**Background**

Patch cords in front of 19-inch racks hang across ports and labels. Network installers need a 1U horizontal finger cable manager with a cover, mounted above or below a 24-port patch panel or switch. Cords enter between the fingers, run sideways and leave at the ends or to the rear. It is a low-cost accessory, bought by the dozen, so cost matters a great deal. We expect to sell 100,000 a year.

**Goals**

- Give each pair of ports on a 24-port panel its own way in, from above and from below.
- Hold 20 cords of 7 mm diameter at no more than 40% fill.
- Let cords be laid in from the front without unplugging them, and keep the bundle in while the cover is open.
- Let cords pass to the rear with 14 mm square plugs fitted.
- Cords turning into the channel bear on a radius of at least 3 mm.
- The cover opens at least 90° either upward or downward, stays attached and stays where it is put. It comes off without tools.
- It opens at a pull of 10 to 40 N. The open cover stays on with 20 N pressed on its free edge.

**Constraints**

- EIA-310 rack, one unit: panel 482.6 mm wide, never above 44.45 mm high with the cover shut. Hole columns are 465.1 mm apart, with holes at 6.35, 22.23 and 38.1 mm in the unit. Posts are 450 mm apart. Fixings are M6 or #12-24.
- It is fitted and removed from the front, with the neighbouring units in place.
- At most 155 mm before the posts with the cover shut, to clear the rack door.
- Mass at most 0.6 kg.
- The cords and their hanging tails weigh 25 N; the channel may sag by no more than 3 mm under them.
- Indoor use, air up to 60 °C. Anything that can burn meets UL 94 V-0.

# The design

**What the cords ask for**

Twenty 7 mm cords at 40% fill need 20 × 38.5 / 0.4 = 1,925 mm² of clear section. Their 25 N acts near the middle of the channel, about 66 mm before the posts. That tips the unit with 25 × 66 = 1,650 N mm, which must reach the ears through the spine.

Twenty-four ports in pairs need 12 ways in. Twelve fingers at 35 mm pitch, with a wider finger at each end, give 13 gaps in each row. The channel runs 100 mm from the spine to the retaining tabs; spine and cover bring the depth to 140 mm before the posts, inside the 155 mm allowed. Its tightest section, between the end fingers, is about 2,190 mm².

**Choices that set the layout**

| Question | Taken | Alternative | Why the alternative loses |
|---|---|---|---|
| Body | Two halves, split at mid-height | One moulding, pulled forward | The 30.5 mm bars on 9.5 mm fingers trap the steel in every gap, so both rows would need large slides |
| Halves | Alike, one turned over | A mirrored pair | It needs a second mould |
| Rack fixing | One screw a side, in the middle hole | Two a side, in the outer holes | The outer holes lie 5.9 mm from the panel's edge, behind end fingers 14 mm high at the root, which block the screwdriver |
| Cover | Both edges hinge and latch | Pins along one edge | It opens one way only |

Turning a half over puts the middle hinge lip 17.5 mm right of centre in one row and left of it in the other. The cover has a constant section, so this does not matter.

**Fingers that let a cord in but not out**

Each inner finger is a U, open to the outside and round toward the cords. It narrows from 15 mm wide at the root to 9.5 mm, and its smallest corner radius is 4.3 mm. A flat bar across its tip leaves a 4.5 mm slit; beside the end fingers the slit is 4.75 mm. A 7 mm cord pushes two fingers apart by 1.25 mm each. With I about 400 mm⁴ all along and E 2,200 MPa, bending takes 3 × 2,200 × 400 × 1.25 / 103³, or about 3 N a finger; the wider root adds a newton or two.

Four tabs a row hold the bundle while the cover is open. Opposite tabs leave 7.6 mm between them on the inner fingers and 9.6 mm on the end fingers. A single cord can be worked out; whether the bundle stays is to be tested.

Solid fingers would add roughly 120 cm³, or 140 g, and take the product to about 0.65 kg. The hollows also keep the walls even at 2.2 mm.

**A spine with two holes in it**

The spine is 33 mm deep: 16 mm before the posts and 17 mm between them, where it is 447 mm wide. Two openings, 109 × 23 mm, take cords to the rear. Each spans about three finger pitches, so cords from several gaps go straight through. Between opposite finger roots 16.6 mm stays clear, enough for the plug.

The openings are also where the spine twists most. Their floors are 3 mm thick, and crossed ribs tie the finger roots to the rear wall. A narrower opening would be stiffer, but fewer gaps would lead straight to the rear. The cords never come off, and over the years creep in ABS at 60 °C roughly triples the first sag at room temperature: 3 × 2.4 = 7.2 mm, where 3 mm is allowed. Before the body half is released for its mould, the openings must become narrower and their floors thicker, until the first sag is at most 3 / 3 = 1 mm, within the 90 g of mass in hand. The model does not have this change yet: it still has the 109 × 23 mm openings and 3 mm floors.

**Joining the halves and holding them to the rack**

Two hooks on each half pass through the other's web and catch behind a rib. Each is 17 mm long, about 2.0 mm thick at its root, with a 1.1 mm barb. The hole's draft makes it bend 0.3 mm further, so the strain going in is 1.5 × 2.0 × 1.4 / 17² = 1.5%, which ABS takes once. The barbs slope 15°, so they wedge and draw the joint shut. Six round dowels on each half, 0.08 mm tight in hexagonal holes, carry shear, so that both halves resist the twist.

At each ear a 3.5 mm lug from each half overlaps the other, and the rack screw clamps both. An M6 × 16 with a 1.6 mm washer reaches 16 − 7 − 1.6 = 7.4 mm past the post's face. The end tabs step down in front of the screw, and the way to it is 15 mm high at its tightest.

The cords' moment pulls the two screws with 1,650 / 21.8 = 76 N together. At 2 N m each clamps with 2,000 / (0.2 × 6), or about 1,670 N.

**One edge shape for hinge and latch**

Each row has three lips, each a round curl of 4.4 mm radius and 29 mm long. Each cover edge has a claw that cups 65° of the curl and a flange that presses from the other side. Together they wrap 210°. The mouth between their tips is 8.2 mm against a curl of 8.8 mm, so the edge snaps on and pulls off.

The flange is formed 0.3 mm into the curl and presses with an estimated 9 N a lip. Friction on both sides gives 3 × 2 × 9 × 0.35 × 4.4 = 83 N mm. The 62 g cover, with its centre 17 mm from the hinge line, needs about 10 N mm, so it should stay at any angle when new. Rigid PVC relaxes at 60 °C; the friction left after years of that must be worked out before the die is cut.

At 110° the cover's edge meets ribs under the lips. A 20 N press square to the face at the free edge, 38 mm out, gives 760 N mm. The ribs take it at a lever of about 7.6 mm, as some 100 N over nine ribs, and this pushes the claw onto the curl.

**Materials and processes at this volume**

| Piece | Count | Material | Process | What it asks of the shape |
|---|---|---|---|---|
| Body half | 2 | ABS, V-0 grade | Injection moulding, one cavity, pulled across the finger row | 1° of draft on most walls and 0.5° on long faces; 1.8 mm ribs; openings under the barbs and behind the curls in place of slides |
| Cover | 1 | Rigid PVC | Extrusion, sawn to length | One section, thin even walls, no closed hollows |
| Rack screws and washers | 2 in use | Plated steel | Bought, in M6 × 16 and #12-24 × 5/8 | Slots of 10 × 6.6 mm and a flat seat |

Two slides remain in the body mould, for the rack slots and the seat. With the gate at mid-spine, the melt runs at most 241 + 136 mm, or some 170 wall thicknesses. A year's 200,000 halves leave the one cavity 158 s for each, round the clock, which is more than 2.2 mm walls need. The unit's cost isn't shown yet: it must be worked out from quotes before the mould is ordered.

**Order of assembly**

1. Turn one half over and press it onto the other until all four hooks click.
2. Press one cover edge onto its lips, centre it and shut the other edge.
3. Pack with the screws. On site, open the cover, screw the unit to the posts, lay in the cords and shut it.

**Check against the brief**

| Target | Verdict |
|---|---|
| Way in for each pair of ports | Met: 13 gaps a row |
| 20 cords at 40% fill | Met: about 2,190 mm² against 1,925 |
| Cords laid in from the front, bundle kept | To be tested |
| 14 mm plug to the rear | Met: 16.6 mm at the finger roots |
| 3 mm radius into the channel | Met: 4.3 mm or more |
| Cover opens 90° both ways, no tools | Met next to a patch panel or switch: 110° |
| Cover stays where it is put | To be tested: 83 against 10 N mm; about 30 N mm with the mouth 0.2 mm too wide, both before the PVC relaxes |
| Cover opens at a pull of 10 to 40 N | To be tested: estimate 29 N, and 18 to 40 N over ±0.2 mm of mouth, so no margin at the top; the mouth must be held closer than that |
| 20 N on the open cover | To be tested |
| Rack interface | Met: 482.6 × 43.6 mm shut, 447 mm between posts, slots at 465.1 mm |
| Fitted and removed from the front | Met: 447 mm passes between posts 450 mm apart, 43.6 mm fits the 44.45 mm unit, and the 15 mm way takes the 14 mm washer |
| 155 mm before the posts | Met: 140 mm shut |
| 0.6 kg | Met: 0.51 kg |
| 3 mm sag under 25 N | Not met: estimate 2.4 mm at the openings before creep, about 7.2 mm after it at 60 °C; the stiffer spine is to be tested at that heat |
| 60 °C and V-0 | Not met at the rack screws, where the lugs creep under the washers; the rest to be tested on moulded and extruded samples |

**Weak spots**

- A sag of 2.4 mm, let alone 7.2 mm after creep, exceeds the 0.85 mm between stacked panels. Even the 1 mm asked of the stiffer spine does. A loaded manager can touch another directly below it.
- As the cover turns, its hinged edge dips about 4 mm past the panel's edge. It cannot open toward a second manager mounted directly against this one. Whether managers will be stacked is still to be asked of the buyer.
- The fingers are slender so that they spring. A 50 N sideways shove at a tip is more than they bear.
- At 2 N m a 14 mm washer, which bears on 97 mm² round the slot, presses the lug with 1,670 / 97 = 17 MPa, more than ABS holds for long, above all at 60 °C. Retightening only starts the creep again. Either the torque must come down, with the remaining clamp worked out, or steel sleeves in the slots must take the load; the model has no sleeves.
- Shutting the cover takes an estimated 45 N, more than opening it.
- Only friction holds the cover endwise.
- Cords to the rear turn over rims of 2 mm radius, tighter than the fingers' 4.3 mm. They should grow to the 3 mm asked of cords turning in when the openings are redrawn.
- The fingers' outer rims are square, so a cord dragged hard over them can scuff.

design.py (build123d, millimetres) builds the pieces and their assembly, and ends with product, the parts list, where each made piece names the folder of its shop programs. Its other words: bodies: what moves as one, the first standing still; joins: how the copies of a body hold; joints: a tree, each at 0 in the pose drawn; holds_by: the pair that keeps a setting, or hand, or load; stops: copies that meet at the end of a range; followers: pushed along until they touch; order: each copy with the way it comes from, and how far; show: about six seconds of the product at work; stands: false if it is held, hung or bolted down; mounted: what a wall, door or bench holds; comes_out: pulls right out; limbs: a latch, tab or flap that bends as part of its piece; carries: the load of its use; yearly: how many are made in a year; spec: the ratings, loads, sizes and flows of such a product; turn: leaves its place by turning; tools: tool points with their payload.

FILE: design.py
"""1U horizontal finger cable manager: two like mouldings snapped together, and a cover that hinges on either edge."""
from math import asin, cos, degrees, radians, sin, tan

from build123d import *


# A half has its outer face at z = 0, its joint face at z = HALF_H and its mounting face at y = 0.
PANEL_W, PANEL_H = 482.6, 43.6  # EIA-310 19-inch rack, 1U
HALF_H = PANEL_H / 2
WALL, RIB = 2.2, 1.8
DRAFT, FACE_DRAFT = 1, 0.5
PLAY, SNUG = 0.2, 0.1

# Spine
EAR_D, CORNER_R = 16, 1
BOX_W, BOX_D = 447, 17  # EIA-310: passes between posts 450 apart
RIB_X = (17.5, 70, 105, 140, 193)
WINDOW_X, WINDOW_W, WINDOW_H, WINDOW_R, RIM_R = 107.5, 109, 23, 9, 2
SILL = 3  # the floor under each window twists with the cords' weight, and leads the melt to the ends
CROSS_ANGLE, CROSS_Z = 39, 3  # crossed ribs from finger root to rear wall stiffen the spine against twist
BRACE_Z = 5.5  # ribs across each finger root and under each lug

# Ears
SLOT_X, SLOT_L, SLOT_H = 465.1 / 2, 10, 6.6  # EIA-310 middle hole of the unit (universal rails), for an M6 or #12-24 screw
LUG_H, LUG_T = 14.6, 3.5  # an M6 x 16 or #12-24 x 5/8 screw reaches through two lugs
SEAT_W, SEAT_H = 16, 13.5  # flat seat on the rear lug, which bears on the post

# Fingers; a row is y, width, height, corner radius
FINGERS, PITCH = 12, 35
KNEE_Y, TIP_Y = -60, -115.5
FINGER_ROWS = ((-EAR_D, 15, 13.5, 7), (-38, 11, 10, 5), (KNEE_Y, 9.5, 8, 4.3))
BLEND_ROWS = ((-15.5, 20.5, 16.3, 9), (-17, 16.2, 14, 7), (-20.5, 12.5, 11.8, 5.3))
SLOPE_W, SLOPE_H, SLOPE_RAMP = 410, 3, 4
BAR_L, BAR_D, BAR_R, SOFT_R = 30.5, 6.5, 2.5, 1
TAB_X, TAB_Y, TAB_W, TAB_H, TAB_R, TAB_T = 87.5, -117.5, 14, 18, 6.5, 2.8
END_X = 221.5  # inner side of an end finger
END_ROWS = ((-15, 19, 14, 8), (-41, 18.8, 11.2, 8), (-67, 18.5, 10.2, 8), (-93, 18.2, 10, 8), (-119, 18, 10, 8))
END_TAB = ((212.5, 0, 0), (213, 17, 6), (225.5, 17, 4), (229, 10.3, 3), (239.7, 10.3, 7.5), (240, 0, 0))  # x, z, radius
RUNGS, RUNG_PITCH = 5, 19.6

# Hinge lips, about the hinge line; angles run from the rear over the top
LIP_X, LIP_L = (-192.5, 17.5, 192.5), 29
HINGE_Y, HINGE_Z = -131.8, 5.7
CURL_R, ARCH_R = 4.4, 0.5
NECK_ANGLE, NECK_T, CREST_H = 56.5, 1.8, 6.5  # between the flange's tip when shut and the claw's when open
LEG_R, LEG_ANGLE, LEG_WALL = 6.2, 38, 2
SUPPORT_PITCH, STOP_H = 12, 3  # support ribs, and their face on which the open cover's edge bears
HOLLOW_L, HOLLOW_Y, HOLLOW_D, HOLLOW_Z = 11, -2.3, 3.3, -1.6
PORT_L, PORT_BLADE = 5, 1.6  # the blade is the mould's steel behind the curl
PAD_X, PAD_Y, PAD_Z, PAD_W, PAD_H = -10, 7.2, 2.5, 8, 4.5
SWING = 110  # from shut until the cover's edge meets the support ribs

# Snap hooks and dowels between the halves
HOOK_X, HOOK_W, HOOK_T, HOOK_L, HOOK_GAP = (-192.5, 17.5), 7, 1.6, 17, 0.3
BARB, BARB_LAND, BARB_H, CORE_PIN = 1.1, 0.8, 3.5, (4.5, 8.5)
BARB_SLOPE, BARB_DRAW = 15, 0.04  # the barb wedges on its catch, and so draws the halves together
DOWEL_X, DOWEL_Y, DOWEL_D, DOWEL_H, DOWEL_LEAD = (-35, 175, 210), 10, 4, 3, 0.6
DOWEL_GRIP = 0.08  # a round dowel is this tight between the flats of its hexagonal hole

# Cover, as high as the panel; about the lower hinge line
FACE_Y, FACE_T, CLAW_T, FLANGE_T = -7, 1.2, 1.2, 1  # face and flange are the latch's spring
EDGE_R, ROOT_R = 0.4, 0.6
CLAW_FROM, CLAW_TO = 220, 285  # the claw cups the curl, and so keeps the cover on the hinge line
FLANGE_Z, FLANGE_ANGLE = 7, 75
PRELOAD = 0.3  # the flange is drawn unbent, this far into the curl on which it presses

STAND_Z = 14.9  # the open cover hangs this far below the channel

LEAN = tan(radians(DRAFT))
EAR_W = (PANEL_W - BOX_W) / 2
TROUGH_Y = -EAR_D / 2
LAP_Z = HALF_H - LUG_H / 2 - PLAY
CATCH_Z = HALF_H - HOOK_L
FINGER_X = [(i - (FINGERS - 1) / 2) * PITCH for i in range(FINGERS)]
GAP_X = [(i - FINGERS / 2) * PITCH for i in range(FINGERS + 1)]
BAR_Y = TIP_Y - BAR_D / 2
PORT_X = [side * (HOLLOW_L + WALL) / 2 for side in (-1, 1)]
SPAN = PANEL_H - 2 * HINGE_Z
CLAW_Z = -(CURL_R + CLAW_T / 2) * sin(radians(CLAW_FROM))
BASE = (Align.CENTER, Align.MIN)
UP = (Align.CENTER, *BASE)

# Barbs point toward the ends, so that no sideways push frees them all.
HOOKS = [Location((x, TROUGH_Y, 0), (0, 0, 180 * (x < 0))) for x in HOOK_X]
CATCHES = [Location((-x, TROUGH_Y, 0), (0, 0, 180 * (x < 0))) for x in HOOK_X]
DOWELS = [(x, side * DOWEL_Y) for x in DOWEL_X for side in (-1, 1)]
LIPS = [Location((x, HINGE_Y, HINGE_Z)) for x in LIP_X]


def polar(radius, angle):
    return radius * cos(radians(angle)), radius * sin(radians(angle))


def on_line(distance, angle, z):
    """The point at height z on a line that passes the hinge line at that distance, in that direction."""
    return (distance - z * sin(radians(angle))) / cos(radians(angle)), z


def wedge(plane, width):
    """A long bar whose sides lean in with the draft; what is trimmed to it gets that draft."""
    with BuildPart() as part:
        with BuildSketch(plane):
            Trapezoid(width, HALF_H, 90 - DRAFT, align=BASE)
        extrude(amount=PANEL_W, both=True)
    return part.part


def arch(y, width, height, radius, inset=0):
    """The section of a finger at y or, with an inset, of its hollow."""
    with BuildSketch(Plane.XZ.offset(-y)) as section:
        Trapezoid(width - 2 * inset, height - inset, 90 - DRAFT, align=BASE)
        fillet(section.vertices().group_by(Axis.Y)[-1], radius - inset)
    return section.sketch.face()


def windows(grow=0):
    """The room of the two pass-through openings."""
    with BuildPart() as part:
        with BuildSketch(Plane.XZ) as section:
            with Locations([(x, HALF_H - WINDOW_H / 2 - grow) for x in (-WINDOW_X, WINDOW_X)]):
                Trapezoid(WINDOW_W + 2 * grow, HALF_H, 90 + DRAFT, align=BASE)
            fillet(section.vertices().group_by(Axis.Y)[0], WINDOW_R + grow)
        extrude(amount=2 * BOX_D, both=True)
    return part.part


def seat(grow=0):
    """The flat round the left slot, in the mounting face."""
    with BuildSketch(Plane.XZ) as face:
        with Locations((-SLOT_X, HALF_H)):
            SlotOverall(SEAT_W + 2 * grow, SEAT_H + 2 * grow)
    return face.sketch


def brace():
    """A rib along x, to be left standing in a hollow."""
    with BuildPart() as part:
        with BuildSketch(Plane.XY.offset(BRACE_Z)):
            Rectangle(EAR_W, RIB)
        extrude(amount=HALF_H, taper=-FACE_DRAFT)
    return part.part


def ear_cell():
    """The hollow of an ear, with a rib under the lug."""
    with BuildPart() as part:
        with BuildSketch():
            RectangleRounded(EAR_W - WALL, EAR_D - 2 * WALL, CORNER_R)
        extrude(amount=LAP_Z - WALL, taper=DRAFT)
        add(brace(), rotation=(0, 0, 90), mode=Mode.SUBTRACT)
    return part.part


def spine():
    """The spine, still solid, and its ears. The right ear has a front lug and the left a rear one, so two halves lap."""
    lap_x, lap_y = BOX_W / 2 + EAR_W - PLAY, LUG_H / 2 * LEAN
    cell_x = (BOX_W + EAR_W - WALL) / 2
    with BuildPart() as part:
        with BuildSketch() as plan:
            with Locations((0, -EAR_D)):
                Rectangle(PANEL_W, EAR_D, align=BASE)
            Rectangle(BOX_W, BOX_D, align=BASE)
            fillet([v for v in plan.vertices() if v.Y > WALL or v.Y > -WALL and abs(v.X) > SLOT_X], CORNER_R)
        extrude(amount=PANEL_H, taper=FACE_DRAFT)
        with BuildSketch(Plane.XZ):
            Rectangle(PANEL_W, HALF_H, align=BASE)
            with Locations((-SLOT_X, HALF_H), (SLOT_X, HALF_H)):
                SlotOverall(EAR_W, LUG_H)
        extrude(amount=2 * BOX_D, both=True, mode=Mode.INTERSECT)
        add(windows(), mode=Mode.SUBTRACT)
        fillet([e for e in part.edges(Select.LAST) if abs(e.center().Y) > EAR_D - WALL and e.center().Z < HALF_H - SNUG], RIM_R)
        # seats for the other half's lugs, and room for the screw's head
        with BuildSketch(Plane.XY.offset(LAP_Z)):
            behind, before = EAR_D / 2 + lap_y, -EAR_D / 2 - lap_y
            with Locations((lap_x, behind - LUG_T), (lap_x, before - 2 * LUG_T), (-lap_x, before - LUG_T)):
                Rectangle(2 * EAR_W, EAR_D)
        extrude(amount=HALF_H, taper=-DRAFT, mode=Mode.SUBTRACT)
        extrude(seat(), WALL / 2)
        with Locations((-cell_x, TROUGH_Y), (cell_x, TROUGH_Y)):
            add(ear_cell(), mode=Mode.SUBTRACT)
    return part.part


def pockets():
    """The spine's hollows, open to the outer face: a trough and a row of cells behind it, both with crossed ribs."""
    ribs = sorted(side * x for x in (*RIB_X, BOX_W / 2 - WALL + RIB / 2) for side in (-1, 1))
    with BuildPart() as part:
        with BuildSketch() as plan:
            with Locations((0, TROUGH_Y)):
                Rectangle(BOX_W - 2 * WALL, EAR_D - 2 * WALL)
            for left, right in zip(ribs, ribs[1:]):
                with Locations(((left + right) / 2, 0)):
                    Rectangle(right - left - RIB, BOX_D - WALL, align=BASE)
            fillet(plan.vertices(), CORNER_R)
        extrude(amount=HALF_H - WALL, taper=DRAFT)
        add(windows(SILL), mode=Mode.SUBTRACT)
        for angle in (-CROSS_ANGLE, CROSS_ANGLE):
            with BuildSketch(Plane.XY.offset(CROSS_Z)):
                with Locations([(x, -WALL / 2) for x in GAP_X]):
                    Rectangle(RIB, 2 * HALF_H, rotation=angle)
            extrude(amount=HALF_H, taper=-FACE_DRAFT, mode=Mode.SUBTRACT)
    return part.part


def slots(length):
    """The room of both rack slots, from the front of the lugs backward."""
    with BuildPart() as part:
        with BuildSketch(Plane.XZ.offset(2 * LUG_T + PLAY)):
            with Locations((-SLOT_X, HALF_H), (SLOT_X, HALF_H)):
                SlotOverall(SLOT_L, SLOT_H)
        extrude(amount=-length, taper=-DRAFT)
    return part.part


def finger(inset=0):
    """An inner finger, flared at its root and domed at both ends or, with an inset, its hollow."""
    sections = [arch(*row, inset) for row in FINGER_ROWS]
    tip = arch(TIP_Y, *FINGER_ROWS[-1][1:], inset)
    with BuildPart() as part:
        loft(sections)
        extrude(sections[-1], KNEE_Y - TIP_Y, dir=(0, -1, 0))
        revolve(sections[0].split(Plane.YZ), Axis((0, -EAR_D, 0), (0, 0, 1)), 180)
        revolve(tip.split(Plane.YZ), Axis((0, TIP_Y, 0), (0, 0, -1)), 180)
    return part.part


def blend():
    """The blend round a finger's root."""
    sections = [arch(*row) for row in BLEND_ROWS]
    with BuildPart() as part:
        loft(sections)
    return part.part


def slope():
    """The relief that sets the fingers' roots in from the outer face."""
    with BuildPart() as part:
        with BuildSketch(Plane.YZ):
            Polygon((KNEE_Y, 0), (TROUGH_Y, 0), (TROUGH_Y, SLOPE_H), (-EAR_D, SLOPE_H), align=None)
        extrude(amount=SLOPE_W / 2, both=True)
        with BuildSketch(Plane.XZ):
            end = SLOPE_W / 2
            Polygon((-end, 0), (end, 0), (end - SLOPE_RAMP, SLOPE_H), (SLOPE_RAMP - end, SLOPE_H), align=None)
        extrude(amount=-KNEE_Y, mode=Mode.INTERSECT)
    return part.part


def t_bar():
    """The bar across a finger's tip, which keeps cords in their gap."""
    with BuildPart() as part:
        with BuildSketch():
            RectangleRounded(BAR_L, BAR_D, BAR_R)
        extrude(amount=WALL)
        fillet(part.edges().group_by(Axis.Z)[-1], SOFT_R)
    return part.part


def retainer():
    """The tab that keeps the bundle in while the cover is open."""
    with BuildPart() as part:
        extrude(arch(0, TAB_W, TAB_H, TAB_R), TAB_T, both=True)
        add(wedge(Plane.YZ, TAB_T), mode=Mode.INTERSECT)
        fillet([e for e in part.edges() if e.center().Z > SNUG and abs(e.center().Y) > SNUG], SOFT_R)
    return part.part


def end_sections(inset=0):
    """The sections of the right end finger or, with an inset, of its hollow."""
    return [Pos(END_X + row[1] / 2, 0) * arch(*row, inset) for row in END_ROWS]


def end_mouth():
    """The recess in the right end finger's tip."""
    return extrude(end_sections(WALL)[-1], TAB_T, dir=(0, -1, 0))


def end_finger():
    """The right end finger, with its ladder of ribs and its retainer."""
    with BuildPart() as hollow:
        loft(end_sections(WALL))
        add(end_mouth())
        with BuildSketch():
            with Locations([(SLOT_X, -EAR_D + RIB / 2 - (i + 1) * RUNG_PITCH) for i in range(RUNGS)]):
                Rectangle(PITCH, RIB)
        extrude(amount=HALF_H, taper=-DRAFT, mode=Mode.SUBTRACT)
    with BuildPart() as part:
        tip_y = END_ROWS[-1][0]
        with BuildSketch(Plane.XZ.offset(-tip_y)) as tab:
            Polygon([corner[:2] for corner in END_TAB], align=None)
            for x, z, radius in END_TAB[1:-1]:
                fillet(tab.vertices().sort_by_distance((x, z, 0))[0], radius)
        extrude(amount=TAB_T, both=True)
        add(Pos(0, tip_y) * wedge(Plane.YZ, TAB_T), mode=Mode.INTERSECT)
        fillet([e for e in part.edges() if e.center().Z > SNUG and abs(e.center().Y - tip_y) > SNUG], SOFT_R)
        loft(end_sections())
        add(Pos(END_X + FINGER_ROWS[0][1] / 2, 0) * blend().split(Plane.XY.offset(LAP_Z), Keep.BOTTOM))
        add(hollow.part, mode=Mode.SUBTRACT)
    return part.part


def pins(length, depth, y, z):
    """Two openings in the top of a lip, from y rearward and down to z."""
    with BuildPart() as part:
        with BuildSketch(Plane.XY.offset(z)):
            with Locations([(x, y) for x in PORT_X]):
                Rectangle(length, depth, align=BASE)
        extrude(amount=3 * CURL_R, taper=-DRAFT)
    return part.part


def lip_openings():
    """Two hollows in the curl, and behind them two ports through which the mould rounds its back."""
    with BuildPart() as part:
        add(pins(PORT_L, CURL_R + PORT_BLADE, 0, 0))
        Cylinder(CURL_R, LIP_L, rotation=(0, 90, 0), mode=Mode.SUBTRACT)
        add(pins(HOLLOW_L, HOLLOW_D, HOLLOW_Y, HOLLOW_Z))
    return part.part


def lip():
    """A hinge lip: a round curl on which the cover turns, held by a neck from a leaning leg."""
    front, back = BAR_Y - BAR_D / 2 - HINGE_Y, TIP_Y - HINGE_Y
    spread = degrees(asin(NECK_T / 2 / CURL_R))
    nape, throat = polar(CURL_R, NECK_ANGLE + spread), polar(CURL_R, NECK_ANGLE - spread)
    crest = on_line(-NECK_T / 2, NECK_ANGLE - 90, CREST_H)
    crown, heel = (on_line(LEG_R + LEG_WALL, LEG_ANGLE, z) for z in (CREST_H, WALL / 2 - HINGE_Z))
    apex = polar(LEG_R / cos(radians(NECK_ANGLE - spread - LEG_ANGLE)), NECK_ANGLE - spread)
    knee = on_line(LEG_R, 90 - LEG_ANGLE, front)[::-1]
    chin = polar(CURL_R, spread - NECK_ANGLE - 2 * DRAFT)  # under the neck the curl's back is flat, so that the core draws
    toe, shin = (on_line(HINGE_Z, SWING - 90, z - HINGE_Z) for z in (0, STOP_H))
    with BuildPart() as part:
        with BuildSketch(Plane.YZ) as profile:
            with BuildLine():
                Polyline(nape, crest, crown, heel, (heel[0], -HINGE_Z), (front, -HINGE_Z), knee, apex, throat, chin)
                ThreePointArc(chin, (-CURL_R, 0), nape)
            make_face()
            for corner in (nape, crest, apex):
                fillet(profile.vertices().sort_by_distance(corner)[0], ARCH_R)
        extrude(amount=LIP_L / 2, both=True)
        # in the ports the curl is round all about, and carries the open cover's claw
        with BuildSketch(*[Plane.YZ.offset(x) for x in PORT_X]):
            Circle(CURL_R)
        extrude(amount=PORT_L / 2, both=True)
        add(lip_openings(), mode=Mode.SUBTRACT)
        # three support ribs: before the leg they stop the open cover, and behind it they stiffen the leg
        with BuildSketch(*[Plane.YZ.offset(i * SUPPORT_PITCH) for i in (-1, 0, 1)]):
            thigh = (shin[0] - CURL_R * LEAN, shin[1] + CURL_R)
            Polygon(toe, (heel[0], -HINGE_Z), (back - SOFT_R, heel[1]), crown, thigh, shin, align=None)
        extrude(amount=RIB / 2, both=True)
        with BuildSketch(Plane.XY.offset(PAD_Z)):
            with Locations((PAD_X, PAD_Y)):
                Rectangle(PAD_W, RIB)
        extrude(amount=PAD_H, taper=DRAFT)
        add(Pos(0, 0, -HINGE_Z) * wedge(Plane.XZ, LIP_L), mode=Mode.INTERSECT)
    return part.part


def hook():
    """A snap hook on the joint face, its barb toward +x, before the core pin undercuts it."""
    top, back = HOOK_L + BARB_H, -HOOK_GAP - HOOK_T
    with BuildPart() as part:
        with BuildSketch(Plane.XZ):
            Polygon((back - 2 * top * LEAN, 0), (BARB, 0), (BARB, HOOK_L + BARB_LAND), (back / 2, top), (back, top), align=None)
        extrude(amount=HOOK_W, both=True)
        add(wedge(Plane.YZ, HOOK_W), mode=Mode.INTERSECT)
    return Pos(0, 0, HALF_H) * part.part


def core_pins():
    """The room under each barb, and the holes where the other half's hooks come through."""
    barb_z = HALF_H + HOOK_L - BARB_DRAW
    with BuildPart() as part:
        for places, start, top in ((HOOKS, -HOOK_GAP - 2 * HOOK_L * LEAN, barb_z + BARB_LAND), (CATCHES, 0, HALF_H)):
            with BuildSketch(Plane.XY.offset(CATCH_Z)):
                with Locations([place * Pos(start + CORE_PIN[0] / 2, 0) for place in places]):
                    Rectangle(*CORE_PIN)
            extrude(amount=top - CATCH_Z, taper=DRAFT)
        with Locations([place * Location((0, 0, barb_z), (0, -BARB_SLOPE, 0)) for place in HOOKS]):
            Box(HOOK_L, HOOK_L, BARB_H, align=UP, mode=Mode.SUBTRACT)
    return part.part


def dowel():
    with BuildPart() as part:
        Cylinder((DOWEL_D + DOWEL_GRIP) / 2, DOWEL_H, align=UP)
        chamfer(part.edges().sort_by(Axis.Z)[-1], DOWEL_LEAD)
    return part.part


def dowel_holes():
    """The holes for the other half's dowels."""
    with BuildPart() as part:
        with BuildSketch(Plane.XY.offset(HALF_H)):
            with Locations([(-x, y) for x, y in DOWELS]):
                RegularPolygon(DOWEL_D / 2, 6, major_radius=False)
        extrude(amount=-DOWEL_H)
    return part.part


def make_body_half():
    fingers = [(x, 0) for x in FINGER_X]
    with BuildPart() as half:
        add(spine())
        with Locations(fingers):
            add(finger())
        # the roots at the windows run out in their domes, without a blend
        with Locations([(x, 0) for x in FINGER_X if abs(abs(x) - WINDOW_X) > WINDOW_W / 2 + WINDOW_R]):
            add(blend())
        with Locations([(x, BAR_Y) for x in FINGER_X]):
            add(t_bar())
        with Locations((-TAB_X, TAB_Y), (TAB_X, TAB_Y)):
            add(retainer())
        with Locations(LIPS):
            add(lip())
        right = end_finger()
        add(right)
        mirror(right, Plane.YZ)
        with Locations(fingers):
            add(finger(WALL) - Pos(0, RIB / 4 - EAR_D) * brace(), mode=Mode.SUBTRACT)
        add([pockets(), slope(), slots(EAR_D)], mode=Mode.SUBTRACT)
        # snap hooks, and the ribs on which the other half's hooks catch
        with Locations(HOOKS):
            add(hook())
        with BuildSketch(Plane.XY.offset(CATCH_Z)):
            with Locations([place * Pos(-RIB / 2, 0) for place in CATCHES]):
                Rectangle(RIB, EAR_D - WALL)
        extrude(amount=HALF_H - WALL / 2 - CATCH_Z, taper=-DRAFT)
        with Locations([(x, y, HALF_H) for x, y in DOWELS]):
            add(dowel())
        add([core_pins(), dowel_holes()], mode=Mode.SUBTRACT)
    return half.part


def make_cover():
    """An extruded strip, drawn shut, with a claw and a flange along each edge."""
    root, reach = FACE_Y - FACE_T / 2, CURL_R + CLAW_T / 2
    knee = polar(reach, CLAW_FROM)
    with BuildSketch() as edge:
        with BuildLine(mode=Mode.PRIVATE) as claw:
            Line((root, -CLAW_Z), knee)
            CenterArc((0, 0), reach, CLAW_FROM, CLAW_TO - CLAW_FROM)
        SlotArc(claw.wire(), CLAW_T)
        with BuildLine(mode=Mode.PRIVATE) as flange:
            Line((root, FLANGE_Z), polar(CURL_R + FLANGE_T / 2 - PRELOAD, FLANGE_ANGLE))
        SlotArc(flange.wire(), FLANGE_T)
        fillet(edge.vertices().sort_by_distance((knee[0], -CLAW_Z - CLAW_T))[0], ROOT_R)
    with BuildPart() as cover:
        with BuildSketch(Plane.YZ) as section:
            with Locations((root, SPAN / 2)):
                RectangleRounded(FACE_T, PANEL_H, EDGE_R)
            add(edge.sketch)
            mirror(edge.sketch, Plane.XZ.offset(-SPAN / 2))
            fillet(section.vertices().filter_by_position(Axis.X, FACE_Y - SNUG, FACE_Y + SNUG).sort_by(Axis.Y)[1:-1], ROOT_R)
        extrude(amount=PANEL_W / 2, both=True)
    return cover.part


HINGE = (0, HINGE_Y, STAND_Z + HINGE_Z)
OPEN = Location(HINGE, (SWING, 0, 0))

def springy(name, root, low, high, way, angle):
    """A claw or flange of the cover that bends about its root: all between two corners of the section."""
    return {"name": name, "of": "Cover-1", "box": [[-PANEL_W, *low], [PANEL_W, *high]],
            "at": list((OPEN * Pos(0, *root)).position), "axis": [way, 0, 0], "range": [0, angle]}

product = {
    "name": "1U horizontal finger cable manager",
    "yearly": 100000,
    "pieces": {
        "Body half": {"folder": "body_half", "material": "ABS V0", "finish": "black plastic"},
        "Cover": {"folder": "cover", "material": "PVC", "finish": "black plastic"},
    },
    "bodies": {"channel": ["Body half-1", "Body half-2"], "cover": ["Cover-1"]},
    "joins": [["Body half-2", "Body half-1", "snap"]],
    "joints": [{"name": "cover", "type": "turn-slide", "on": "channel", "moves": "cover", "at": HINGE, "axis": [1, 0, 0],
                "range": {"turn": [-SWING, 0], "slide": [0, PANEL_W]}, "comes_out": True, "holds_by": ["lower flange", "Body half-1"]}],
    # Open, the cover's edge bears on the support ribs, which presses its claw onto the curls
    "stops": [{"joint": "cover.turn", "at": 0, "between": ["Cover-1", "Body half-1"]},
              {"joint": "cover.turn", "at": -SWING, "between": ["Cover-1", "Body half-2"]}],
    "limbs": [springy("latch", (FACE_Y, SPAN + CLAW_Z), (FACE_Y + SNUG, SPAN), (CURL_R, PANEL_H), 1, 2.5),
              springy("upper flange", (FACE_Y, SPAN - FLANGE_Z), (FACE_Y + SNUG, SPAN / 2), (CURL_R, SPAN), -1, 3.5),
              springy("lower flange", (FACE_Y, FLANGE_Z), (FACE_Y + SNUG, 0), (CURL_R, SPAN / 2), 1, 3.5)],
    "followers": [{"joint": limb, "between": [limb, half], "toward": -1}
                  for limb, half in (("latch", "Body half-2"), ("upper flange", "Body half-2"), ("lower flange", "Body half-1"))],
    "order": [{"put": ["Body half-1"]},
              {"put": ["Body half-2"], "from": [0, 0, 1], "travel": PANEL_H},
              # The cover can be slid on endwise, but is usually pressed on from the front
              {"put": ["Cover-1"], "from": [1, 0, 0], "travel": PANEL_W}],
    "show": [{"move": {"cover.turn": -SWING}, "seconds": 2.5}, {"move": {"cover.turn": -SWING}, "seconds": 1},
             {"move": {"cover.turn": 0}, "seconds": 2.5}],
    # The cords' weight lies along the lower fingers, not on the lips
    "carries": [{"on": ["Body half-1"], "newtons": 25}],
    "stands": False,
    # Two rack screws, M6 x 16 or #12-24 x 5/8 with washers of 14, go in on site at 2 Nm at most
    "mounted": ["Body half-1", "Body half-2"],
    "spec": {"size": [PANEL_W, None, None], "grams": 510, "mates": [["Body half-1", "rack 19 1U"]],
             "swap": {"pull": [0, -1, 0], "grip": "Body half-1", "tools": True}},
}

if __name__ == "__main__":
    half, cover = make_body_half(), make_cover()
    assembly = Compound(children=[
        Location((0, 0, STAND_Z)) * half,  # Body half-1
        Location((0, 0, STAND_Z + PANEL_H), (0, 180, 0)) * half,  # Body half-2
        OPEN * cover,  # Cover-1
    ])
